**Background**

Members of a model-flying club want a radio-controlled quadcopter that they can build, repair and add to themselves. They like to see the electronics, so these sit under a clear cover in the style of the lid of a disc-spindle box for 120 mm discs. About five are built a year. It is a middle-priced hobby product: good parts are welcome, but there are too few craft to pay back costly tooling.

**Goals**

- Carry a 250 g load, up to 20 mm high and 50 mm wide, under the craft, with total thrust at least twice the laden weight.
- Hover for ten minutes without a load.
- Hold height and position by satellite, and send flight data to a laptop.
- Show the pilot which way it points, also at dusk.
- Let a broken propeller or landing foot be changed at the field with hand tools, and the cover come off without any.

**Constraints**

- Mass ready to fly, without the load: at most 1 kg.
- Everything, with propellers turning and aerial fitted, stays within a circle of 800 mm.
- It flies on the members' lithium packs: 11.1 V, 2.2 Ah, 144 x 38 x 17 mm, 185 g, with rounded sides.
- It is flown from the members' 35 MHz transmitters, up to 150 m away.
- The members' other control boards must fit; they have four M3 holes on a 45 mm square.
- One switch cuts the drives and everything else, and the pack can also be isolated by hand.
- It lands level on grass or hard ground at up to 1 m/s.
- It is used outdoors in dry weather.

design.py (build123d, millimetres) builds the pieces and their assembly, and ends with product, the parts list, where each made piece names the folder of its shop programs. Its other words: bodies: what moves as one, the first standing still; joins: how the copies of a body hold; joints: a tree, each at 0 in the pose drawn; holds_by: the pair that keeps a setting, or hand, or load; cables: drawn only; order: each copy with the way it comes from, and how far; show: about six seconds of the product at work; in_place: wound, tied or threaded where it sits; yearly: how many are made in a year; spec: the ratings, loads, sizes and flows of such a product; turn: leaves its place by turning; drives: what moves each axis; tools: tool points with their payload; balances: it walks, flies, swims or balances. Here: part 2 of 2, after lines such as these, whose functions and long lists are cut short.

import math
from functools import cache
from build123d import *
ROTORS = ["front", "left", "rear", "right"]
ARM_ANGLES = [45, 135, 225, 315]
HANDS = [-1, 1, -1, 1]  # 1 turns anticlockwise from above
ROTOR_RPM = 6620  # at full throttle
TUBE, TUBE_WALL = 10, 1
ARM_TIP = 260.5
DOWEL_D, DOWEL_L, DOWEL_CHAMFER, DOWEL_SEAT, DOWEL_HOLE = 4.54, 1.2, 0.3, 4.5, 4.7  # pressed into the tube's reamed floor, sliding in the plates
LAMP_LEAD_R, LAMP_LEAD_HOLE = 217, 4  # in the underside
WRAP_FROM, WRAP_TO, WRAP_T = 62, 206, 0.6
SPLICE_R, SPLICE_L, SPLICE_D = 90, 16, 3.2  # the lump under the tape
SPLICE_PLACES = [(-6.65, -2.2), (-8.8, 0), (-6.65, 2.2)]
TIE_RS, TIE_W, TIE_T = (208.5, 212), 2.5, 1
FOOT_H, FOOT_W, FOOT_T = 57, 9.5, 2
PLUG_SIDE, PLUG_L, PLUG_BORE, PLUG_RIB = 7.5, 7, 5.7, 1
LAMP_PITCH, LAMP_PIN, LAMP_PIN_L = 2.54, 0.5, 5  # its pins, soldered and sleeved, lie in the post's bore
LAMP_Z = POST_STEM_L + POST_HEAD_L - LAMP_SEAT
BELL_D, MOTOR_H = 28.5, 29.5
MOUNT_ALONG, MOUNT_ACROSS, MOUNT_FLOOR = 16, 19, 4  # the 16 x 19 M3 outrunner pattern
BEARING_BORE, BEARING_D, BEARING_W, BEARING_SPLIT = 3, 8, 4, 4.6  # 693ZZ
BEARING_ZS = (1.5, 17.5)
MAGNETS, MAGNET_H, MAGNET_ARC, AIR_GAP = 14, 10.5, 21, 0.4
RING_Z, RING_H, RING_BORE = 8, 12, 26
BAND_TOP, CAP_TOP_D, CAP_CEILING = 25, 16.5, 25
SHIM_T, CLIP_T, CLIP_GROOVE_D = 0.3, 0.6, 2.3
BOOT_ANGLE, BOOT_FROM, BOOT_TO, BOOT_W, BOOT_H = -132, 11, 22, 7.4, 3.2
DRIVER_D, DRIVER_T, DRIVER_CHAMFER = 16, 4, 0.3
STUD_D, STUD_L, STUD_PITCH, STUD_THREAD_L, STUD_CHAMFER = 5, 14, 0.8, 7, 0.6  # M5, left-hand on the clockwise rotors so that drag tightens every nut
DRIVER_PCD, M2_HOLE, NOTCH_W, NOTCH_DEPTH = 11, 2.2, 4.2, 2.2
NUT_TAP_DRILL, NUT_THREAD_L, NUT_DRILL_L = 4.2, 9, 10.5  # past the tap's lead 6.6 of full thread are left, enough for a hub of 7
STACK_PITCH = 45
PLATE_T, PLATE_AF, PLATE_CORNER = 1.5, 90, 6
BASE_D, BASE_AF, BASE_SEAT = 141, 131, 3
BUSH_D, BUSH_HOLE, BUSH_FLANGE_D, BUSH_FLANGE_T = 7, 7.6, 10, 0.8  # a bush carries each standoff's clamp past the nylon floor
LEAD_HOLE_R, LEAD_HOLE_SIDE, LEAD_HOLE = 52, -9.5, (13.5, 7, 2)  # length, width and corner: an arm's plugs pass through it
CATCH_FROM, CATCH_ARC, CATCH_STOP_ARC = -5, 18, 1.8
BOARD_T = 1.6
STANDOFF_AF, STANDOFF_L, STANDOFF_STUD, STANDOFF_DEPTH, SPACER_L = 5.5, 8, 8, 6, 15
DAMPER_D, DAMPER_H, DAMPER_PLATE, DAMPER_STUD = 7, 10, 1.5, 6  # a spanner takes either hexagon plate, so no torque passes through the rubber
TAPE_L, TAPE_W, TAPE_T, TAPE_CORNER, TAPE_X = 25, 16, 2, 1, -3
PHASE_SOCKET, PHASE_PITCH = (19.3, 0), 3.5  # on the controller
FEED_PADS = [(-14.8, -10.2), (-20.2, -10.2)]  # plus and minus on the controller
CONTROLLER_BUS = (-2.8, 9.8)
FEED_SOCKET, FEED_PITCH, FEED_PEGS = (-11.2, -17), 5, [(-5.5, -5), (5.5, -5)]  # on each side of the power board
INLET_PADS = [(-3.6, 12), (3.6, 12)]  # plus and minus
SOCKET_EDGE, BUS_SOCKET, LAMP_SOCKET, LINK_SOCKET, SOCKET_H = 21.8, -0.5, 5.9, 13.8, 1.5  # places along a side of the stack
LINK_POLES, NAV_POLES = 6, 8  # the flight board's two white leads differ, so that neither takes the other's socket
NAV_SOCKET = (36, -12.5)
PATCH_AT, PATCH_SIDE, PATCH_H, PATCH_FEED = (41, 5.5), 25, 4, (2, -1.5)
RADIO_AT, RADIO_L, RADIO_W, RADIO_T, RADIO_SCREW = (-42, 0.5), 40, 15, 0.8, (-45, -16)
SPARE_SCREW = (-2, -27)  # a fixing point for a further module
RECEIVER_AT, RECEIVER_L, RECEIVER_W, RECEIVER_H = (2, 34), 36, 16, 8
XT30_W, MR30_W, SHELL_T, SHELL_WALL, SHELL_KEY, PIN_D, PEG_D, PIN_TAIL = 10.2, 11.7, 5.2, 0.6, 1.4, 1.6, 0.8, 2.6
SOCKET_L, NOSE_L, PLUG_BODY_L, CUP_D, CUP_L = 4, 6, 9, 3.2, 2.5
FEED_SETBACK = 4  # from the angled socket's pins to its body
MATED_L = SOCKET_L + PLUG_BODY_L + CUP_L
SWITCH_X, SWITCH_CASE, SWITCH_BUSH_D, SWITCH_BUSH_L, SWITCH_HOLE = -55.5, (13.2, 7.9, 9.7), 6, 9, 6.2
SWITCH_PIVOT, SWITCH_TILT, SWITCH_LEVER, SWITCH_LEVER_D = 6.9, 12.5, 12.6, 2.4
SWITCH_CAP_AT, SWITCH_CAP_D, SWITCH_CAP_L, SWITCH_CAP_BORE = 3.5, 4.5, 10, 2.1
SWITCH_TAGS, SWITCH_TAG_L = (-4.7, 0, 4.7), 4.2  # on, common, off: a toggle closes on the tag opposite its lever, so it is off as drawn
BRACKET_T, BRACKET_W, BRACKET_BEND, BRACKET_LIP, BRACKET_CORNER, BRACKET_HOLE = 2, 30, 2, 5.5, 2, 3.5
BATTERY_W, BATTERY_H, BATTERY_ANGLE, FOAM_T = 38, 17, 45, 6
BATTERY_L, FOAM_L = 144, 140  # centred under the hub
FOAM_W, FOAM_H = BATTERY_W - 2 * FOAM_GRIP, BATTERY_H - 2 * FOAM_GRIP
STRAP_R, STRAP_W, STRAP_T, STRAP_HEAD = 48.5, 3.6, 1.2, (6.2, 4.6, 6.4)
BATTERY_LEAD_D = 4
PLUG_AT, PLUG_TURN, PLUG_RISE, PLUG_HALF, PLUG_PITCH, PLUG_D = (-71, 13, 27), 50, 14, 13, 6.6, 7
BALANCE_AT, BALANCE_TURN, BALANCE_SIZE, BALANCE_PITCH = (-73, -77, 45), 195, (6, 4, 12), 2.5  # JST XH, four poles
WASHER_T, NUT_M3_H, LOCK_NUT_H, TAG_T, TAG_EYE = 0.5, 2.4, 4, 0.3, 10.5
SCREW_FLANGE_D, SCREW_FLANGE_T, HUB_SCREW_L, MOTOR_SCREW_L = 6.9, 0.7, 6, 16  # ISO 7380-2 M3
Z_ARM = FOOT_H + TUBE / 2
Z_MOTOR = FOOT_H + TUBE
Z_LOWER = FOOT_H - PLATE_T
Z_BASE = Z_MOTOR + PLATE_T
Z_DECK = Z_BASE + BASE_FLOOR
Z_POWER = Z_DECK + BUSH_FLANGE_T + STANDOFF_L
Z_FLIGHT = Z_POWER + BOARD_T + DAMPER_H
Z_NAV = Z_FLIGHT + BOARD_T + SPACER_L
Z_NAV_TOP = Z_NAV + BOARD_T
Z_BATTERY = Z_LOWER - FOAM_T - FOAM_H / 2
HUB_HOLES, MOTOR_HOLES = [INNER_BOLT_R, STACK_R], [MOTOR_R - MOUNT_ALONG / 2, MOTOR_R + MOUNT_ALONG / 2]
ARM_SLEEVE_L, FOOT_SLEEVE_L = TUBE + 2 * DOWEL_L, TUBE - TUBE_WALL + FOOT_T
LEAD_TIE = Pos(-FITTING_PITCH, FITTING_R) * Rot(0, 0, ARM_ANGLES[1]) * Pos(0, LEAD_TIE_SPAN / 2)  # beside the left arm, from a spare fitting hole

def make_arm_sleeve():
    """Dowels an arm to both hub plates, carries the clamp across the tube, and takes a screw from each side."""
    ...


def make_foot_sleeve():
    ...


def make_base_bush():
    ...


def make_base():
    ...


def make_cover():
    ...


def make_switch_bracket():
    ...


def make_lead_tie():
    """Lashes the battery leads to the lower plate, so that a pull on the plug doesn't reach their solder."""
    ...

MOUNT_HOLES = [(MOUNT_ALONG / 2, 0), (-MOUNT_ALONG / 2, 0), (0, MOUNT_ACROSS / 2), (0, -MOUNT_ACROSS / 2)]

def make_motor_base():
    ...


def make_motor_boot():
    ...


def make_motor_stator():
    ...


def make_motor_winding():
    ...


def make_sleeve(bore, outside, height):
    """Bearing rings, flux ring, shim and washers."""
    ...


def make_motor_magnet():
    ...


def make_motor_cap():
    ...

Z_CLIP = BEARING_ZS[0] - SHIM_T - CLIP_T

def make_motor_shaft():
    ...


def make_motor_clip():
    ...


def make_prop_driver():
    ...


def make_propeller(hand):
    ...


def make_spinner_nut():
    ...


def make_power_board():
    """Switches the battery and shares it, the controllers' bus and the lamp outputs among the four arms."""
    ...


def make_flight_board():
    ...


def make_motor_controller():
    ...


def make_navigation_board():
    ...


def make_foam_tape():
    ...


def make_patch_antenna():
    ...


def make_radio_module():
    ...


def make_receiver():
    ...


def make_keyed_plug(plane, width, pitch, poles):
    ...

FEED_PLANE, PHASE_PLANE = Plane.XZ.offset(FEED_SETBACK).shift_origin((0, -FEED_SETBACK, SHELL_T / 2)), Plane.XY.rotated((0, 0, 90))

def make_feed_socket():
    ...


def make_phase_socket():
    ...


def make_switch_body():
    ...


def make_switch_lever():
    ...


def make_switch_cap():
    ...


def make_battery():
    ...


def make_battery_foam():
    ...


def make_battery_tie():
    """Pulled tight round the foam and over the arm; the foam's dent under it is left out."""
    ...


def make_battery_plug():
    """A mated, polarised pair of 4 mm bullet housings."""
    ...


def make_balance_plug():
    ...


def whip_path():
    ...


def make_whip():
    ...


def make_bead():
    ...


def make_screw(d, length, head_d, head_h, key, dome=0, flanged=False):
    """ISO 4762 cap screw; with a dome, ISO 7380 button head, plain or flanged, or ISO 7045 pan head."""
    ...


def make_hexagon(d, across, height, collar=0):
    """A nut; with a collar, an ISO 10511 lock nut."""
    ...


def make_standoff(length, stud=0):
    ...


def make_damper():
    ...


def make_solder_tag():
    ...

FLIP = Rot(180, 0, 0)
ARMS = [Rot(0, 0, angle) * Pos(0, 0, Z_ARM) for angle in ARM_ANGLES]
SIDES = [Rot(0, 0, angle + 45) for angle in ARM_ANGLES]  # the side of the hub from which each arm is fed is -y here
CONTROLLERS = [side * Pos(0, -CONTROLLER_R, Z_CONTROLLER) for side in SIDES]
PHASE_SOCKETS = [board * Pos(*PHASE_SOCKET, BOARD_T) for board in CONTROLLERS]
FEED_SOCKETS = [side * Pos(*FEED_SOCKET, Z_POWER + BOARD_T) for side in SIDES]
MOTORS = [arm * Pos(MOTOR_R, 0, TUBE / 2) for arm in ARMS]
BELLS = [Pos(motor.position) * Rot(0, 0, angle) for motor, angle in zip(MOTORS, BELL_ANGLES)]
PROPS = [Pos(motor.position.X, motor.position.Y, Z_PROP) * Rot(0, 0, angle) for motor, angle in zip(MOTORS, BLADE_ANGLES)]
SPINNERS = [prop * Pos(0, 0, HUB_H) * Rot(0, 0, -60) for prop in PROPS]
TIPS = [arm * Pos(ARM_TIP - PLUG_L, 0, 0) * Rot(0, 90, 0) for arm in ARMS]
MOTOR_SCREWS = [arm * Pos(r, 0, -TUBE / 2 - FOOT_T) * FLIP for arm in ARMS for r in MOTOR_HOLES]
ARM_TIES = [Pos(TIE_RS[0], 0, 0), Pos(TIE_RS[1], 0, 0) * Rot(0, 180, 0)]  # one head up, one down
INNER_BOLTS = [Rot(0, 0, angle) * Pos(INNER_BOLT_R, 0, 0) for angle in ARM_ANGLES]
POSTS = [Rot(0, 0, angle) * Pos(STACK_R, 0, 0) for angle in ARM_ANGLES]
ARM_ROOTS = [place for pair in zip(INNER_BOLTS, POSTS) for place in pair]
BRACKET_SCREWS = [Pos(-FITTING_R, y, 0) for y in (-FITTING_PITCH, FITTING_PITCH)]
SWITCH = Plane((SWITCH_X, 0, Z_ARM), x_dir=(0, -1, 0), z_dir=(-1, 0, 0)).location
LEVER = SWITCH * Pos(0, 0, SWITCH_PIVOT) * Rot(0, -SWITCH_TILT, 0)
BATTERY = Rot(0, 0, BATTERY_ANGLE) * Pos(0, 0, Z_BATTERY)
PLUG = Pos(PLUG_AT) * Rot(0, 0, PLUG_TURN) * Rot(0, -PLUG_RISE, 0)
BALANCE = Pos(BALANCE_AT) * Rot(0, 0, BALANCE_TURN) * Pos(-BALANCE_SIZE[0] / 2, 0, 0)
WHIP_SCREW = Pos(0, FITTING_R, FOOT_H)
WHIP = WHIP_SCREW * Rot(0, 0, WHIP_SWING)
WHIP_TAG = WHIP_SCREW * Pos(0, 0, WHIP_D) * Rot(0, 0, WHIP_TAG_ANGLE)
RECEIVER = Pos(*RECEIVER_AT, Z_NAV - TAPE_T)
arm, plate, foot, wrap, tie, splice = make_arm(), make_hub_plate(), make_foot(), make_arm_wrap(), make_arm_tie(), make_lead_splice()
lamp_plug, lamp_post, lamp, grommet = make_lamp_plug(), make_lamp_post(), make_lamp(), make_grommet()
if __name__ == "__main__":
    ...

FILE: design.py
    motor_base, boot, stator, winding = make_motor_base(), make_motor_boot(), make_motor_stator(), make_motor_winding()
    cap, magnet, shaft, clip = make_motor_cap(), make_motor_magnet(), make_motor_shaft(), make_motor_clip()
    outer_ring, inner_ring = make_sleeve(BEARING_SPLIT + 0.1, BEARING_D, BEARING_W), make_sleeve(BEARING_BORE, BEARING_SPLIT, BEARING_W)
    flux_ring, shim = make_sleeve(RING_BORE, BELL_D, RING_H), make_sleeve(BEARING_BORE, BEARING_SPLIT, SHIM_T)
    driver, spinner, clockwise, anticlockwise = make_prop_driver(), make_spinner_nut(), make_propeller(-1), make_propeller(1)
    controller, tape, battery_tie, damper = make_motor_controller(), make_foam_tape(), make_battery_tie(), make_damper()
    arm_sleeve, foot_sleeve, bush = make_arm_sleeve(), make_foot_sleeve(), make_base_bush()
    feed_socket, feed_plug = make_feed_socket(), make_keyed_plug(FEED_PLANE, XT30_W, FEED_PITCH, 2)
    phase_socket, phase_plug = make_phase_socket(), make_keyed_plug(PHASE_PLANE, MR30_W, PHASE_PITCH, 3)
    hub_screw, motor_screw = (make_screw(3, length, 5.2, 1.65, 2, dome=1.2, flanged=True) for length in (HUB_SCREW_L, MOTOR_SCREW_L))
    fitting_screw, driver_screw, nylon_screw = make_screw(3, 8, 5.7, 1.65, 2, dome=1.4), make_screw(2, 5, 3.8, 2, 1.5), make_screw(3, 6, 5.6, 2.4, 0, dome=1.2)
    lock_nut, nylon_nut = make_hexagon(3, 5.5, NUT_M3_H, LOCK_NUT_H), make_hexagon(3, 5.5, NUT_M3_H)
    standoff, spacer = make_standoff(STANDOFF_L, STANDOFF_STUD), make_standoff(SPACER_L)
    whip_tip = Plane(whip_path()[-1] @ 1, z_dir=whip_path()[-1] % 1).location

    assembly = Compound(children=[
        *[place * arm for place in ARMS],  # Arm
        Pos(0, 0, Z_LOWER) * plate,  # Hub plate-1
        Pos(0, 0, Z_MOTOR) * plate,  # Hub plate-2
        Pos(0, 0, Z_BASE) * make_base(),  # Base-1
        Pos(0, 0, Z_BASE + BASE_SEAT) * make_cover(),  # Cover-1
        *[place * Pos(0, 0, FOOT_H - DOWEL_L) * arm_sleeve for place in ARM_ROOTS],  # Arm sleeve
        *[place * Pos(0, 0, Z_LOWER) * FLIP * hub_screw for place in ARM_ROOTS],  # Hub screw with thread lock
        *[place * Pos(0, 0, Z_BASE) * hub_screw for place in INNER_BOLTS],  # Hub screw with thread lock
        *[place * Pos(0, 0, Z_BASE) * bush for place in POSTS],  # Base bush
        *[place * Pos(0, 0, Z_DECK + BUSH_FLANGE_T) * standoff for place in POSTS],  # Standoff
        ARMS[0] * wrap,  # Red wrap-1
        *[place * wrap for place in ARMS[1:]],  # Black wrap
        *[ARMS[0] * along * tie for along in ARM_TIES],  # White tie
        *[place * along * tie for place in ARMS[1:] for along in ARM_TIES],  # Black tie
        *[place * Pos(SPLICE_R, 0, 0) * splice for place in ARMS],  # Lead splice
        *[place * Pos(LAMP_LEAD_R, 0, -TUBE / 2) * FLIP * grommet for place in ARMS],  # Grommet
        *[place * lamp_plug for place in TIPS],  # Lamp plug
        *[place * lamp_post for place in TIPS],  # Lamp post
        TIPS[0] * Pos(0, 0, LAMP_Z) * lamp,  # Red tip lamp-1
        TIPS[1] * Pos(0, 0, LAMP_Z) * lamp,  # Blue tip lamp-1
        TIPS[2] * Pos(0, 0, LAMP_Z) * lamp,  # White tip lamp-1
        TIPS[3] * Pos(0, 0, LAMP_Z) * lamp,  # Green tip lamp-1
        *[place * Pos(0, 0, -Z_MOTOR) * foot for place in MOTORS],  # Foot
        *[place * FLIP * foot_sleeve for place in MOTOR_SCREWS],  # Foot sleeve
        *[place * motor_screw for place in MOTOR_SCREWS],  # Motor screw with thread lock
        *[place * motor_base for place in MOTORS],  # Motor base
        *[place * Rot(0, 0, BOOT_ANGLE) * boot for place in MOTORS],  # Motor lead boot
        *[place * stator for place in MOTORS],  # Motor stator
        *[place * winding for place in MOTORS],  # Motor winding
        *[place * Pos(0, 0, z) * outer_ring for place in MOTORS for z in BEARING_ZS],  # Motor bearing outer ring
        *[place * Pos(0, 0, z) * inner_ring for place in BELLS for z in BEARING_ZS],  # Motor bearing inner ring
        *[place * shaft for place in BELLS],  # Motor shaft
        *[place * Pos(0, 0, Z_CLIP + CLIP_T) * shim for place in BELLS],  # Motor shim
        *[place * clip for place in BELLS],  # Motor circlip
        *[place * cap for place in BELLS],  # Motor rotor cap
        *[place * Pos(0, 0, RING_Z) * flux_ring for place in BELLS],  # Motor rotor ring
        *[place * pole * magnet for place in BELLS for pole in PolarLocations(0, MAGNETS)],  # Motor magnet
        *[place * Pos(0, 0, MOTOR_H) * driver for place in BELLS[0::2]],  # Left-hand propeller driver
        *[place * Pos(0, 0, MOTOR_H) * driver for place in BELLS[1::2]],  # Right-hand propeller driver
        *[place * hole * Pos(0, 0, MOTOR_H + DRIVER_T - NOTCH_DEPTH) * driver_screw for place in BELLS for hole in PolarLocations(DRIVER_PCD / 2, 3)],  # Driver screw with thread lock
        *[place * clockwise for place in PROPS[0::2]],  # Clockwise propeller
        *[place * anticlockwise for place in PROPS[1::2]],  # Anticlockwise propeller
        *[place * spinner for place in SPINNERS[0::2]],  # Left-hand spinner nut
        *[place * spinner for place in SPINNERS[1::2]],  # Right-hand spinner nut
        *[place * Pos(TAPE_X, 0, -TAPE_T) * tape for place in CONTROLLERS],  # Foam tape
        *[place * controller for place in CONTROLLERS],  # Motor controller
        *[place * phase_socket for place in PHASE_SOCKETS],  # Phase socket
        *[place * phase_plug for place in PHASE_SOCKETS],  # Phase plug
        Pos(0, 0, Z_POWER) * make_power_board(),  # Power board-1
        *[place * feed_socket for place in FEED_SOCKETS],  # Feed socket
        *[place * feed_plug for place in FEED_SOCKETS],  # Feed plug
        *[place * Pos(0, 0, Z_POWER + BOARD_T) * damper for place in POSTS],  # Damper
        Pos(0, 0, Z_FLIGHT) * make_flight_board(),  # Flight board-1
        *[place * Pos(0, 0, Z_FLIGHT + BOARD_T) * spacer for place in POSTS],  # Spacer
        Pos(0, 0, Z_NAV) * make_navigation_board(),  # Navigation board-1
        *[place * Pos(0, 0, Z_NAV_TOP) * nylon_screw for place in [*POSTS, Pos(SPARE_SCREW), Pos(*RADIO_SCREW, RADIO_T)]],  # Nylon screw
        *[Pos(*place, Z_NAV) * FLIP * nylon_nut for place in (SPARE_SCREW, RADIO_SCREW)],  # Nylon nut
        Pos(*PATCH_AT, Z_NAV_TOP) * Rot(0, 0, 45) * make_patch_antenna(),  # Patch antenna-1
        Pos(*RADIO_AT, Z_NAV_TOP) * make_radio_module(),  # Radio module-1
        RECEIVER * tape,  # Foam tape-5
        RECEIVER * make_receiver(),  # Receiver-1
        Pos(0, 0, Z_LOWER) * make_switch_bracket(),  # Switch bracket-1
        *[place * Pos(0, 0, Z_LOWER - BRACKET_T) * FLIP * fitting_screw for place in BRACKET_SCREWS],  # Fitting screw
        *[place * Pos(0, 0, FOOT_H) * lock_nut for place in BRACKET_SCREWS],  # Lock nut
        SWITCH * make_switch_body(),  # Switch body-1
        LEVER * make_switch_lever(),  # Switch lever-1
        LEVER * Pos(0, 0, SWITCH_CAP_AT) * make_switch_cap(),  # Switch cap-1
        SWITCH * Pos(0, 0, BRACKET_T) * make_sleeve(SWITCH_HOLE, 10, WASHER_T),  # Switch lock washer-1
        SWITCH * Pos(0, 0, BRACKET_T + WASHER_T) * make_hexagon(SWITCH_BUSH_D, 8, 2),  # Switch nut-1
        WHIP * make_whip(),  # Whip-1
        WHIP * whip_tip * make_bead(),  # Whip bead-1
        WHIP_SCREW * Pos(0, 0, -PLATE_T) * FLIP * fitting_screw,  # Fitting screw-3
        WHIP_TAG * make_solder_tag(),  # Solder tag-1
        WHIP_TAG * Pos(0, 0, TAG_T) * lock_nut,  # Lock nut-3
        BATTERY * make_battery(),  # Battery-1
        BATTERY * make_battery_foam(),  # Battery foam-1
        *[BATTERY * Rot(0, 0, turn) * Pos(STRAP_R, 0, 0) * battery_tie for turn in (0, 180)],  # Battery tie
        LEAD_TIE * Pos(0, 0, FOOT_H) * make_lead_tie(),  # Lead tie-1
        PLUG * make_battery_plug(),  # Battery plug-1
        BALANCE * make_balance_plug(),  # Balance plug-1
    ])


# ---- Wiring ----
def at(place, x=0, y=0, z=0):
    return (place * Pos(x, y, z)).position


def step(place, point, way):
    """A point of a cable and its direction there, both given in a piece's own frame."""
    start = at(place, *point)
    return ["frame", list(start), list((at(place, *(Vector(point) + Vector(way))) - start).normalized())]


def cable(d, colour, *steps):
    return {"d": d, "finish": f"{colour} rubber", "through": list(steps)}


def twin(d, colour, across, *steps):
    """The two cores of a twin lead, side by side along one way; across is how they lie at its start."""
    sides = []
    for _, _, way in steps:
        across = (across - Vector(way) * across.dot(Vector(way))).normalized()
        sides.append(across * d / 2)
    return [cable(d, colour, *[[body, list(Vector(point) + side * sign), way] for (body, point, way), side in zip(steps, sides)]) for sign in (1, -1)]


def cores(count):
    """Places of a lead's cores across its plug, at 1 mm pitch."""
    return [n - (count - 1) / 2 for n in range(count)]


HUB = Location()
X, Y, Z, BACK_X, BACK_Y, BACK_Z = (1, 0, 0), (0, 1, 0), (0, 0, 1), (-1, 0, 0), (0, -1, 0), (0, 0, -1)
POWER_TOP, FLIGHT_TOP = Z_POWER + BOARD_T, Z_FLIGHT + BOARD_T
MOUTH, TOP_SOCKET_H, CORE_D = SOCKET_EDGE + 2.5, 4.3, 0.8  # JST SH


def phase_leads(k):
    """Plug to splice and splice to motor, for each of an arm's three phases."""
    arm, boot, plug = ARMS[k], MOTORS[k] * Rot(0, 0, BOOT_ANGLE), PHASE_SOCKETS[k]
    for n, colour in enumerate(("#c8283c", "#23338f", "black")):
        pin, lane, row = SPLICE_PLACES[n], (-7.3 if n == 1 else -6.1, 1.8 * (n - 1)), n - 1
        yield cable(2, colour, step(plug, (0, -row * PHASE_PITCH, MATED_L), Z), step(plug, (6, -2.7 * row - 0.8, MATED_L + 6), (1, -0.15, 0)), step(plug, (12, -2.2 * row - 1.6, MATED_L), BACK_Z),
                    step(arm, (LEAD_HOLE_R + 1.6 * row, LEAD_HOLE_SIDE - 1.6 * row, Z_DECK - Z_ARM), BACK_Z), step(arm, (WRAP_FROM + 2, *lane), X),
                    step(arm, (SPLICE_R - 12, *lane), X), step(arm, (SPLICE_R, *pin), X))
        yield cable(2, colour, step(arm, (SPLICE_R + SPLICE_L, *pin), X), step(arm, (SPLICE_R + SPLICE_L + 16, *lane), X), step(arm, (WRAP_TO - 14, *lane), X),
                    step(arm, (WRAP_TO, lane[0] - 1.8, lane[1]), (1, -0.65, 0.25)), step(arm, (WRAP_TO + 6 - 0.7 * row, -16 + 1.7 * row, 4 + 1.2 * row), (1, -1, 1.1)),
                    step(boot, (BOOT_TO, -2.1 * row, MOUNT_FLOOR + BOOT_H / 2), (-1, 0.45, 0.3)))


def controller_leads(k):
    """Supply pair and bus of one controller, and the lead of that arm's lamp."""
    side, board, arm = SIDES[k], CONTROLLERS[k], ARMS[k]
    for way, feed, colour in zip((-1, 1), FEED_PADS, ("#c8283c", "black")):  # the pair crosses once, and its bow lets the plug out
        yield cable(2.4, colour, step(FEED_SOCKETS[k], (way * FEED_PITCH / 2, -FEED_SETBACK - MATED_L, SHELL_T / 2), BACK_Y),
                    step(board, (FEED_SOCKET[0] - 2, -5 + 0.8 * way, 12.5 - 1.2 * way), (-0.2 - 0.4 * way, -1, -0.1)), step(board, (*feed, BOARD_T), (0, 0.15, -1)))
    for core in cores(3):
        yield cable(CORE_D, "grey", step(side, (BUS_SOCKET + core, -MOUTH, POWER_TOP + SOCKET_H), BACK_Y),
                    step(board, (CONTROLLER_BUS[0] + core, CONTROLLER_BUS[1], BOARD_T + TOP_SOCKET_H), BACK_Z))
    lamp_lead = twin(0.6, "grey", at(side, 1), step(side, (LAMP_SOCKET, -MOUTH, POWER_TOP + SOCKET_H), BACK_Y), step(side, (STACK_PITCH / 2, -31, POWER_TOP), (1, -0.3, -0.2)),
                     step(arm, (LEAD_HOLE_R, -4.5, Z_DECK - Z_ARM + 4), (1, 0, -0.6)),  # it passes the phase leads, and drops outboard of the battery's tie
                     step(arm, (LEAD_HOLE_R + 3.5, LEAD_HOLE_SIDE + 2.5, Z_DECK - Z_ARM), (0.3, 0.15, -1)), step(arm, (WRAP_FROM, -5.7, 0), X), step(arm, (WRAP_TO - 3, -5.7, 0), X),
                     step(arm, (TIE_RS[0] + 1, -7.4, -4), (0.3, 0, -1)), step(arm, (TIE_RS[1] - 1, 0, -8.5), (0.2, 1, 0)), step(arm, (LAMP_LEAD_R + 3, 9, -8), (1, 0.1, -0.2)),
                     step(arm, (LAMP_LEAD_R + 5, 7, -13), (-0.7, -0.4, -0.6)), step(arm, (LAMP_LEAD_R - 0.5, 2.5, -12), (-0.1, -0.8, 0.7)), step(arm, (LAMP_LEAD_R, 0, -TUBE / 2), Z),
                     step(arm, (MOTOR_HOLES[0] - 3, 3.1, 0), X), step(arm, (MOTOR_HOLES[1], 3.1, 0), X), step(arm, (ARM_TIP - PLUG_L, 0, 0), X))
    for core, way in zip(lamp_lead, (1, -1)):
        yield {**core, "through": [*core["through"], step(TIPS[k], (0, way * LAMP_PITCH / 2, LAMP_Z - LAMP_PIN_L), Z)]}


def battery_leads():
    for n, colour in enumerate(("#c8283c", "black")):
        way = 1 - 2 * n
        yield cable(BATTERY_LEAD_D, colour, step(BATTERY, (-BATTERY_L / 2, 14 - 6 * n, -2 * n), (-0.6, 0.8, -0.15)), step(HUB, (-78, -33 - n, 37 - 4 * n), (-0.7, 0.65, -0.3)),
                    step(HUB, (-84.5 - n, -12 - 2 * n, 27.5 - 3.5 * n), (0.15 + 0.1 * n, 1, -0.35)), step(PLUG, (-PLUG_HALF, way * PLUG_PITCH / 2, 0), (1, 0.3, -0.2)))
        lane, lying = -way * BATTERY_LEAD_D / 2, FOOT_H + BATTERY_LEAD_D / 2
        yield cable(BATTERY_LEAD_D, colour, step(PLUG, (PLUG_HALF, way * PLUG_PITCH / 2, 0), X), step(HUB, (-47 - 1.5 * way, 46 + 1.5 * way, 44), (0.65, 0.55, 0.65)),
                    step(LEAD_TIE, (14, lane, lying - 0.5), (-1, -0.1, 0.15)), step(LEAD_TIE, (0, lane, lying), BACK_X),
                    step(HUB, (-1.5 + 0.5 * way, 24.5 + 1.5 * way, Z_MOTOR - 1.5 + 1.7 * way), (0.4 - 0.3 * way, -0.7, 0.55)),  # half a twist cancels their field at the compass
                    step(HUB, (*INLET_PADS[n], Z_POWER), (-0.1 * way, -0.5, 0.85)))
    start, end = at(BATTERY, -BATTERY_L / 2, -14, -4), at(BALANCE)
    along = Plane(start, z_dir=end - start).location
    for n, colour in enumerate(("#c8283c", "#4f9a3c", "#23338f", "black")):  # the twisted balance lead
        twist = [along * Rot(0, 0, 90 * n + 90 * k) * Pos(0, 0, (end - start).length * k / 7) for k in range(6)]
        yield cable(1.3, colour, *[step(place, (1.1, 0, 0), (0, 0.4, 1)) for place in twist], step(BALANCE, (0, 0, (n - 1.5) * BALANCE_PITCH), X))


def signal_leads():
    front, right, back, left = SIDES[3], SIDES[0], SIDES[1], SIDES[2]
    for core in cores(LINK_POLES):
        yield cable(CORE_D, "white", step(front, (LINK_SOCKET + core, -MOUTH, POWER_TOP + SOCKET_H), BACK_Y), step(front, (LINK_SOCKET + core, -MOUTH - 5, Z_FLIGHT - 1.5), Z),
                    step(front, (LINK_SOCKET + core, -MOUTH, FLIGHT_TOP + SOCKET_H), Y))
    for core in cores(NAV_POLES):
        yield cable(CORE_D, "white", step(right, (NAV_SOCKET[1] + core, -MOUTH, FLIGHT_TOP + SOCKET_H), BACK_Y), step(HUB, (NAV_SOCKET[0] + core, NAV_SOCKET[1], Z_NAV - TOP_SOCKET_H), Z))
    for core, colour in zip(cores(3), ("orange", "#c8283c", "brown")):
        yield cable(CORE_D, colour, step(back, (LINK_SOCKET + core, -MOUTH, FLIGHT_TOP + SOCKET_H), BACK_Y), step(HUB, (-23, 33 - core, FLIGHT_TOP + 4), (-0.1, 0.5, 1)),
                    step(RECEIVER, (-RECEIVER_L / 2, -core, -RECEIVER_H / 2), X))
    yield cable(1, "black", step(RECEIVER, (2.5, -6, -RECEIVER_H), BACK_Z), step(HUB, (4.5, 26.8, Z_POWER), BACK_Z), step(HUB, (6, 27.5, Z_MOTOR), BACK_Z),
                step(WHIP_TAG, (TAG_EYE, 0, TAG_T), BACK_Z))
    for core, tag in zip(cores(3), SWITCH_TAGS):
        yield cable(CORE_D, "#c8283c", step(left, (LINK_SOCKET + core, -MOUTH, POWER_TOP + SOCKET_H), BACK_Y), step(left, (LINK_SOCKET - 1 + core, -MOUTH - 3.2, Z_POWER), (-0.3, 0, -1)),
                    step(HUB, (-26, -4.5 - 1.2 * core, Z_BASE), (-0.2, 0.2, -1)), step(SWITCH, (tag, 0, -SWITCH_CASE[2] - SWITCH_TAG_L), Z))


# ---- Product ----
def copies(name, *numbers):
    return [f"{name}-{n}" for n in numbers]


def share(name, k, each=1):
    """Arm k's copies of a piece that each arm has so many of."""
    return copies(name, *range(each * k + 1, each * (k + 1) + 1))


def made(folder, material, finish, **more):
    return {"folder": folder, "material": material, "finish": finish, **more}


def bought(name, material, finish, grams, **more):
    return {"bought": name, "material": material, "finish": finish, "grams": grams, **more}


def thread(male, d, pitch, start, end, x=0, y=0, **more):
    return {"male": male, "d": d, "pitch": pitch, "from": [x, y, start], "to": [x, y, end], **more}


def put(names, way, travel):
    return {"put": names, "from": list(way), "travel": travel}


MOTOR = "brushless outrunner motor 2212, 810 KV, 11.1 V 13 A, sensorless, shaft 3"
TOGGLE = "miniature toggle switch M6, one pole changeover, 3 A 30 V"
FOUR = range(4)
LEVER_WAY = at(LEVER, z=1) - at(LEVER)
WRAPS = ["Red wrap-1", *copies("Black wrap", 1, 2, 3)]
LAMPS = [f"{colour} tip lamp-1" for colour in ("Red", "Blue", "White", "Green")]  # in the order of the arms
TIES = [share("White tie", 0, 2), *[share("Black tie", k, 2) for k in range(3)]]
PROPELLERS, DRIVERS, NUTS = ([f"{pair[k % 2]}-{k // 2 + 1}" for k in FOUR] for pair in (
    ("Clockwise propeller", "Anticlockwise propeller"), ("Left-hand propeller driver", "Right-hand propeller driver"), ("Left-hand spinner nut", "Right-hand spinner nut")))
STUD_THREAD, NUT_THREAD = (True, STUD_D, STUD_PITCH, DRIVER_T + STUD_L, DRIVER_T + STUD_L - STUD_THREAD_L), (False, STUD_D, STUD_PITCH, 0, NUT_THREAD_L)


def stator_parts(k):
    return [f"Motor {part}-{k + 1}" for part in ("base", "lead boot", "stator", "winding")] + share("Motor bearing outer ring", k, 2)


def bell_parts(k):
    return [f"Motor {part}-{k + 1}" for part in ("rotor cap", "rotor ring", "shaft", "shim", "circlip")] + share("Motor bearing inner ring", k, 2) + share("Motor magnet", k, MAGNETS)


def arm_steps(k):
    outward, leftward = at(Rot(0, 0, ARM_ANGLES[k]), 1), at(Rot(0, 0, ARM_ANGLES[k]), 0, 1)
    return [
        {"put": share("Arm", k)}, put(share("Arm sleeve", k, 2), Z, 15),
        put(share("Grommet", k), BACK_Z, 10),  # the lamp's lead is drawn through it before the tip is closed
        put(share("Lamp plug", k), outward, 15), put(share("Lamp post", k), outward, 15), put([LAMPS[k]], outward, 10),
        put(stator_parts(k) + bell_parts(k), Z, 20),
        put(share("Foot", k), BACK_Z, 20), put(share("Foot sleeve", k, 2), BACK_Z, 15),
        put(share("Motor screw with thread lock", k, 2), BACK_Z, 20),  # the arm lies on its back, and the driver comes through the sole's slots
        put(share("Lead splice", k), -leftward, 10),  # the leads are laid, with their plugs on, before the tape is wound
        {"put": [WRAPS[k]], "in_place": "wound"},
        *[{"put": [tie], "in_place": "tied"} for tie in TIES[k]],
        put([DRIVERS[k]], Z, 15), put(share("Driver screw with thread lock", k, 3), Z, 25),
    ]


product = {
    "name": "Home-built quadcopter with a disc-spindle cover",
    "yearly": 5,
    "pieces": {
        "Arm": made("arm", "aluminium 6063-T6", "aluminium"),
        "Arm sleeve": made("arm_sleeve", "aluminium 6061-T6", "aluminium", threads=[thread(False, 3, 0.5, 0, ARM_SLEEVE_L)]),
        "Foot sleeve": made("foot_sleeve", "aluminium 6061-T6", "aluminium"),
        "Base bush": made("base_bush", "aluminium 6061-T6", "aluminium"),
        "Hub plate": made("hub_plate", "phenolic laminate", "#9aa58a plastic"),
        "Base": made("base", "PA12", "black plastic"),
        "Cover": made("cover", "PETG", "clear"),
        "Foot": made("foot", "acetal (POM)", "white plastic"),
        "Lamp plug": made("lamp_plug", "PA12", "black plastic"),
        "Lamp post": made("lamp_post", "aluminium 6061-T6", "dark grey anodised"),
        "Left-hand propeller driver": made("prop_driver_left", "aluminium 7075-T6", "aluminium", threads=[thread(*STUD_THREAD, left=True)]),
        "Right-hand propeller driver": made("prop_driver", "aluminium 7075-T6", "aluminium", threads=[thread(*STUD_THREAD)]),
        "Left-hand spinner nut": made("spinner_nut_left", "aluminium 6061-T6", "polished aluminium", threads=[thread(*NUT_THREAD, left=True)]),
        "Right-hand spinner nut": made("spinner_nut", "aluminium 6061-T6", "polished aluminium", threads=[thread(*NUT_THREAD)]),
        "Switch bracket": made("switch_bracket", "aluminium 5052-H32", "aluminium"),
        "Whip": made("whip", "spring steel", "blackened steel", flexible=True),
        "Battery foam": made("battery_foam", "foam", "#e3d23c foam"),
        "Foam tape": made("foam_tape", "foam", "dark grey foam"),  # adhesive on both faces
        "Motor controller": made("motor_controller", "FR4", "#1f5a38 plastic"),
        "Power board": made("power_board", "FR4", "#1f5a38 plastic"),
        "Flight board": made("flight_board", "FR4", "black plastic"),
        "Navigation board": made("navigation_board", "FR4", "#7a3a2c plastic"),
        "Motor base": bought(MOTOR, "aluminium", "#7fb52a anodised", 6, threads=[thread(False, 3, 0.5, 0, MOUNT_FLOOR, x, y) for x, y in MOUNT_HOLES]),
        "Motor lead boot": bought(MOTOR, "polyolefin", "black rubber", 0.3),

        "Motor stator": bought(MOTOR, "electrical steel", "dark grey steel", 13),
        "Motor winding": bought(MOTOR, "copper", "copper", 10),  # each coil's turns are drawn as one block
        "Motor bearing outer ring": bought(MOTOR, "bearing steel", "steel", 0.6),  # balls, cage and shields are drawn into this ring
        "Motor bearing inner ring": bought(MOTOR, "bearing steel", "steel", 0.25),
        "Motor shaft": bought(MOTOR, "hardened steel", "steel", 1.8),
        "Motor shim": bought(MOTOR, "brass", "brass", 0.03),
        "Motor circlip": bought(MOTOR, "spring steel", "blackened steel", 0.07),
        "Motor rotor cap": bought(MOTOR, "aluminium", "#7fb52a anodised", 6, threads=[thread(False, 2, 0.4, MOTOR_H, CAP_CEILING, hole.position.X, hole.position.Y) for hole in PolarLocations(DRIVER_PCD / 2, 3)]),
        "Motor rotor ring": bought(MOTOR, "steel", "chrome", 10),
        "Motor magnet": bought(MOTOR, "neodymium", "nickel plated", 0.55),
        "Clockwise propeller": bought("propeller 10 x 4.5 inch, two blades, clockwise", "PA6-GF30", "black plastic", 9),
        "Anticlockwise propeller": bought("propeller 10 x 4.5 inch, two blades, anticlockwise", "PA6-GF30", "black plastic", 9),
        "Red wrap": bought("PVC insulating tape 19 mm, red", "PVC", "#c8233f plastic", 4.5, flexible=True),
        "Black wrap": bought("PVC insulating tape 19 mm, black", "PVC", "black plastic", 4.5, flexible=True),
        "White tie": bought("cable tie 2.5 x 100, nylon, 80 N", "pa66", "natural white nylon", 0.3, flexible=True),
        "Black tie": bought("cable tie 2.5 x 100, black nylon, 80 N", "pa66", "black plastic", 0.3, flexible=True),
        "Lead tie": bought("cable tie 2.5 x 100, black nylon, 80 N", "pa66", "black plastic", 0.3, flexible=True),
        "Battery tie": bought("releasable cable tie 3.6 x 300, nylon, 180 N", "pa66", "natural white nylon", 1.38, flexible=True),  # it goes round a load too; its tail is cut 70 past the head, short of the propellers
        "Lead splice": bought("heat-shrink sleeve 3.2 x 16, over a soldered splice, set of three", "polyolefin", "black rubber", 0.9),
        "Phase socket": bought("socket MR30PB-F, three poles, keyed, upright, 15 A, 30 A for a minute", "pa66", "yellow plastic", 1.4),
        "Phase plug": bought("plug MR30-M, three poles, keyed, 15 A, 30 A for a minute", "pa66", "yellow plastic", 1.2),
        "Feed socket": bought("socket XT30PW-F, two poles, keyed, angled, 15 A, 30 A for a minute", "pa66", "yellow plastic", 1.3),
        "Feed plug": bought("plug XT30U-M, two poles, keyed, 15 A, 30 A for a minute", "pa66", "yellow plastic", 0.8),
        "Grommet": bought("rubber grommet for a 4 mm hole, 4 x 2.5, 1 mm panel", "rubber", "black rubber", 0.1, flexible=True),
        "Red tip lamp": bought("LED 5 mm straw hat, red, tinted lens, 2 V 20 mA", "epoxy", "#c8233f plastic", 0.2),
        "Blue tip lamp": bought("LED 5 mm straw hat, blue, tinted lens, 3.2 V 20 mA", "epoxy", "#2b5fd0 plastic", 0.2),
        "White tip lamp": bought("LED 5 mm straw hat, white, 3.2 V 20 mA", "epoxy", "clear", 0.2),
        "Green tip lamp": bought("LED 5 mm straw hat, green, tinted lens, 3.2 V 20 mA", "epoxy", "#2f9a4c plastic", 0.2),
        "Battery": bought("lithium polymer battery 3S, 11.1 V, 2.2 Ah, 25C, with balance lead", "lithium polymer", "black plastic", 185),
        "Battery plug": bought("battery plug and socket, 4 mm bullets, polarised, 60 A", "nylon and brass", "#b81f2d plastic", 7),  # two halves that pull apart, listed as one piece
        "Balance plug": bought("balance plug JST XH, 4 poles", "pa66", "white plastic", 0.4),
        "Receiver": bought("radio control receiver 35 MHz, summed pulse output, 5 V 15 mA", "plastic", "dark grey plastic", 9),
        "Radio module": bought("Bluetooth serial module, 3.3 V 40 mA", "FR4", "#1c6a55 plastic", 2.5),
        "Patch antenna": bought("GPS patch antenna 25 x 25 x 4, 1575 MHz", "ceramic", "#cfc6c0 paint", 9),
        "Switch body": bought(TOGGLE, "brass", "nickel plated", 3, threads=[thread(True, SWITCH_BUSH_D, 0.75, 0.5, SWITCH_BUSH_L)]),  # a brass bush on a plastic case
        "Switch lever": bought(TOGGLE, "brass", "chrome", 0.7),
        "Switch cap": bought("soft toggle lever cap, red", "silicone", "#b81f2d rubber", 0.15),
        "Switch lock washer": bought("toothed lock washer 6.2 x 10 x 0.5", "spring steel", "nickel plated", 0.15),  # its teeth aren't drawn
        "Switch nut": bought("thin panel nut M6x0.75, hexagon 8, 2 thick, brass", "brass", "nickel plated", 0.52, threads=[thread(False, SWITCH_BUSH_D, 0.75, 0, 2)]),
        "Whip bead": bought("aerial tip bead 5 mm", "ABS", "black plastic", 0.07),
        "Solder tag": bought("solder tag M3, straight", "brass, tinned", "tinned", 0.1),
        "Standoff": bought("male-female hexagon standoff M3 x 8 + 8, 5.5 across flats, brass", "brass", "brass", 1.8,  # with thread lock on its stud
                           threads=[thread(True, 3, 0.5, 0, -STANDOFF_STUD), thread(False, 3, 0.5, STANDOFF_L, STANDOFF_L - STANDOFF_DEPTH)]),
        "Spacer": bought("hexagon standoff M3 x 15, female-female, 5.5 across flats, brass", "brass", "brass", 2.64, threads=[thread(False, 3, 0.5, 0, SPACER_L)]),
        "Damper": bought("rubber damper 7 x 10, hexagon end plates 7 across flats, two M3 studs 6 mm", "rubber and steel", "black rubber", 1.9,
                         threads=[thread(True, 3, 0.5, 0, -DAMPER_STUD), thread(True, 3, 0.5, DAMPER_H, DAMPER_H + DAMPER_STUD)]),
        "Nylon screw": bought("nylon pan head screw M3 x 6", "pa66", "natural white nylon", 0.1, threads=[thread(True, 3, 0.5, 0, -6)]),
        "Nylon nut": bought("nylon nut M3", "pa66", "natural white nylon", 0.05, threads=[thread(False, 3, 0.5, 0, NUT_M3_H)]),
        "Hub screw with thread lock": bought("flanged button head screw M3 x 6, class 10.9, ISO 7380-2", "steel", "blackened steel", 0.6, threads=[thread(True, 3, 0.5, 0, -HUB_SCREW_L)]),
        "Motor screw with thread lock": bought("flanged button head screw M3 x 16, class 10.9, ISO 7380-2", "steel", "blackened steel", 1, threads=[thread(True, 3, 0.5, 0, -MOTOR_SCREW_L)]),
        "Fitting screw": {"bought": "ISO7380 M3x8"},
        "Driver screw with thread lock": {"bought": "ISO4762 M2x5", "finish": "blackened steel"},
        "Lock nut": {"bought": "ISO10511 M3"},
    },
    "bodies": {
        "frame": ["Hub plate-1"],
        **{f"{name} rotor": bell_parts(k) + share("Driver screw with thread lock", k, 3) + [DRIVERS[k], PROPELLERS[k], NUTS[k]] for k, name in enumerate(ROTORS)},
        "switch lever": ["Switch lever-1", "Switch cap-1"],
    },
    "joins": [
        ["Cover-1", "Base-1", "snap"],  # a bayonet: the lugs turn under the catches and click past their detents
        *[[f"Grommet-{k + 1}", f"Arm-{k + 1}", "snap"] for k in FOUR],
        *[[WRAPS[k], f"Arm-{k + 1}", "glue"] for k in FOUR],  # the tape's own adhesive
        *[[tie, f"Arm-{k + 1}", "tie"] for k in FOUR for tie in TIES[k]],
        *[[f"{a}-{k + 1}", f"{b}-{k + 1}", "glue"] for k in FOUR for a, b in (("Lamp plug", "Arm"), ("Lamp post", "Lamp plug"), ("Motor controller", "Foam tape"))],
        *[[LAMPS[k], f"Lamp post-{k + 1}", "glue"] for k in FOUR],
        *[[f"Foam tape-{k + 1}", "Base-1", "glue"] for k in FOUR],
        ["Foam tape-5", "Navigation board-1", "glue"], ["Receiver-1", "Foam tape-5", "glue"],
        ["Patch antenna-1", "Navigation board-1", "solder"], ["Radio module-1", "Navigation board-1", "solder"],
        *[[sleeve, f"Arm-{k + 1}", "press"] for k in FOUR for sleeve in share("Arm sleeve", k, 2)],
        *[[f"Phase socket-{k + 1}", f"Motor controller-{k + 1}", "solder"] for k in FOUR], *[[f"Feed socket-{k + 1}", "Power board-1", "solder"] for k in FOUR],
        *[[f"{kind} plug-{k + 1}", f"{kind} socket-{k + 1}", "press"] for k in FOUR for kind in ("Phase", "Feed")],  # pushed on by hand, and held by the sprung contacts
        ["Whip bead-1", "Whip-1", "glue"], ["Switch cap-1", "Switch lever-1", "press"],
        ["Battery tie-1", "Arm-1", "tie"], ["Battery tie-2", "Arm-3", "tie"], ["Battery tie-1", "Battery foam-1", "tie"], ["Battery tie-2", "Battery foam-1", "tie"],
        ["Lead tie-1", "Hub plate-1", "tie"],
        ["Battery foam-1", "Battery-1", "clamp"],  # the ties squeeze the slit foam onto the pack, which slides out when they are eased
    ],
    "joints": [
        *[{"name": name, "type": "hinge", "on": "frame", "moves": f"{name} rotor", "at": list(MOTORS[k].position), "axis": [0, 0, HANDS[k]]} for k, name in enumerate(ROTORS)],
        {"name": "switch", "type": "hinge", "on": "frame", "moves": "switch lever", "at": list(LEVER.position), "axis": [0, 0, 1], "range": [0, 2 * SWITCH_TILT], "holds_by": ["Switch lever-1", "Switch body-1"]},  # the switch's own over-centre spring holds either end
    ],
    "drives": [{"joint": name, "by": [f"Motor stator-{k + 1}", f"Motor rotor ring-{k + 1}"], "rated": 0.11, "peak": 0.14, "speed": 6 * ROTOR_RPM} for k, name in enumerate(ROTORS)],
    "tools": [{"on": "Battery foam-1", "at": [0, 0, Z_BATTERY - FOAM_H / 2 - FOAM_T], "payload_kg": 0.25}],  # a load up to 20 mm high is strapped under the pack by its two ties; the tray for a short one isn't drawn
    "balances": True,  # in the air, by its gyros and rotor speeds; on the ground it stands on its four feet
    # Rails
    #   11.1 V, 55 A from the battery, through the plug (the isolator) and 3.3 mm2 leads to the power board's main transistors
    #     The toggle switch alone works their gates: off, it cuts the drives and all else, and the pack gives no current.
    #     The four drives draw 10 A in a hover, 40 A at full speed and 52 A at their peak.
    #     Nothing opens this rail in flight: the flight board measures it, sounds its buzzer at 10.2 V and starts a landing at 9.6 V.
    #   11.1 V, 0.5 A from the power board, through a 1 A fuse, to the flight board and the lamps.
    #   5 V, 0.5 A from the flight board's converter: processor, receiver, navigation board.
    #   3.3 V from a regulator on the flight board (gyros, accelerometer, barometer) and one on the navigation board (processor, satellite receiver, compass, radio).
    # Loads and inputs
    #   Each motor: its own controller (10 A steady, 16 A for some seconds), fed through a 20 A fuse, an XT30 plug and a 1 mm2 pair, commanded over the grey I2C lead;
    #     three 0.75 mm2 phase leads from an MR30 plug. Its shunt limits the motor to 13 A, and its thermistor throttles it when hot. No brake, no encoder.
    #   Each tip lamp: its own resistor on the power board (560 ohms for red, 470 for the others) and one of the flight board's two lamp outputs; grey twin lead beside the phases.
    #   Toggle switch: red three-core lead to the power board. Receiver: orange three-core lead to the flight board; black aerial lead to the whip's tag.
    #   Flight board: a white six-core lead to the power board and an eight-core one to the navigation board. Radio and patch are soldered to the navigation board;
    #     its compass chip lies on the hub's axis, where the fields of the drives' supplies cancel to under 1 uT across it in a hover.
    # The thin leads end in JST SH plugs, which aren't drawn
    "cables": [*[lead for k in FOUR for lead in (*phase_leads(k), *controller_leads(k))], *battery_leads(), *signal_leads()],
    "order": [
        *[{"group": f"{name} arm", "steps": arm_steps(k)} for k, name in enumerate(ROTORS)],
        {"group": "navigation", "steps": [
            {"put": ["Navigation board-1"]}, put(["Patch antenna-1", "Radio module-1"], Z, 10), put(["Foam tape-5"], BACK_Z, 10), put(["Receiver-1"], BACK_Z, 10),
            put(copies("Nylon screw", 5, 6), Z, 10), put(copies("Nylon nut", 1, 2), BACK_Z, 10)]},
        # On the bench, each controller also gets its supply pair, its address and its sense of rotation, and the power board its battery leads
        *[{"group": f"{name} controller", "steps": [{"put": share("Motor controller", k)}, put(share("Phase socket", k), Z, 10)]} for k, name in enumerate(ROTORS)],
        {"group": "power", "steps": [{"put": ["Power board-1"]}, put(share("Feed socket", 0, 4), Z, 10)]},
        {"group": "pack", "steps": [{"put": ["Battery-1"]}, put(["Battery foam-1"], at(Rot(0, 0, BATTERY_ANGLE), 1), BATTERY_L + 5)]},
        {"group": "toggle", "steps": [
            {"put": ["Switch bracket-1"]}, {"put": ["Switch body-1", "Switch lever-1"], "path": [[SWITCH_BUSH_L + 1, 0, 0], list(LEVER_WAY * -SWITCH_LEVER)]},
            *[{"put": [name], "path": [[-SWITCH_BUSH_L + 1, 0, 0], list(LEVER_WAY * SWITCH_LEVER)]} for name in ("Switch lock washer-1", "Switch nut-1")], put(["Switch cap-1"], LEVER_WAY, 12)]},
        {"group": "aerial", "steps": [{"put": ["Whip-1"]}, put(["Whip bead-1"], (WHIP * Pos(whip_path()[-1] % 1)).position - WHIP.position, 10)]},
        {"put": ["Hub plate-1"]},
        put(["@toggle"], BACK_X, 30), put(copies("Fitting screw", 1, 2), BACK_Z, 15), put(copies("Lock nut", 1, 2), Z, 15),
        put(["Fitting screw-3"], BACK_Z, 15), put(["@aerial"], Z, 15), put(["Solder tag-1"], Z, 15), put(["Lock nut-3"], Z, 15),
        *[move for k, name in enumerate(ROTORS) for move in (put([f"@{name} arm"], Z, 30), put(share("Hub screw with thread lock", k, 2), BACK_Z, 15))],  # each arm is dowelled and fast before the next comes
        put(["Hub plate-2"], Z, 70), put(copies("Hub screw with thread lock", 9, 10, 11, 12), Z, 15),
        put(["Base-1"], Z, 70), put(share("Base bush", 0, 4), Z, 15), put(share("Standoff", 0, 4), Z, 15),  # each arm's two plugs are drawn up through the base's slot
        put(share("Foam tape", 0, 4), Z, 15), *[put([f"@{name} controller"], Z, 15) for name in ROTORS], put(share("Phase plug", 0, 4), Z, 10),
        put(["@power"], Z, 20), {"put": ["Lead tie-1"], "in_place": "tied"},  # the battery leads and their half of the plug go down through a window
        *[put(share("Feed plug", k), at(SIDES[k], y=-1), NOSE_L + 1) for k in FOUR],
        put(share("Damper", 0, 4), Z, 15), put(["Flight board-1"], Z, 20), put(share("Spacer", 0, 4), Z, 15),
        put(["@navigation"], Z, 30), put(share("Nylon screw", 0, 4), Z, 10),
        put(["@pack"], BACK_Z, 20), {"put": copies("Battery tie", 1, 2), "in_place": "tied"},
        put(["Battery plug-1", "Balance plug-1"], BACK_X, 30),  # both hang on their leads; the main plug stays open until just before flight
        {**put(["Cover-1"], Z, 60), "turn": {"at": [0, 0, 0], "axis": [0, 0, 1], "angle": CATCH_ARC + 2}},
        put(PROPELLERS, Z, 25), put(NUTS, Z, 15),
    ],
    "show": [
        {"move": {"switch": 2 * SWITCH_TILT}, "seconds": 0.5},
        {"light": True, "seconds": 0.5},
        {"move": dict.fromkeys(ROTORS, 360), "seconds": 1.2},  # idle
        {"move": dict.fromkeys(ROTORS, 2160), "seconds": 1.6, "steady": True},  # climb
        {"move": {"front": 4320, "rear": 4320, "left": 3240, "right": 3240}, "seconds": 1.2, "steady": True},  # yaw
        {"move": {"front": 5400, "rear": 6480, "left": 4860, "right": 4860}, "seconds": 1.2, "steady": True},  # nose down
    ],
    # The motors and the hub are open to the air, so it is flown outdoors in dry weather only
    "spec": {"grams": 900, "volts": 11.1, "watts": 110, "run_hours": 0.17, "rpm": ROTOR_RPM, "use": "outdoor",
             "loads": [{"on": driver, "newtons": 6.6, "way": [0, 0, 1]} for driver in DRIVERS]},
}
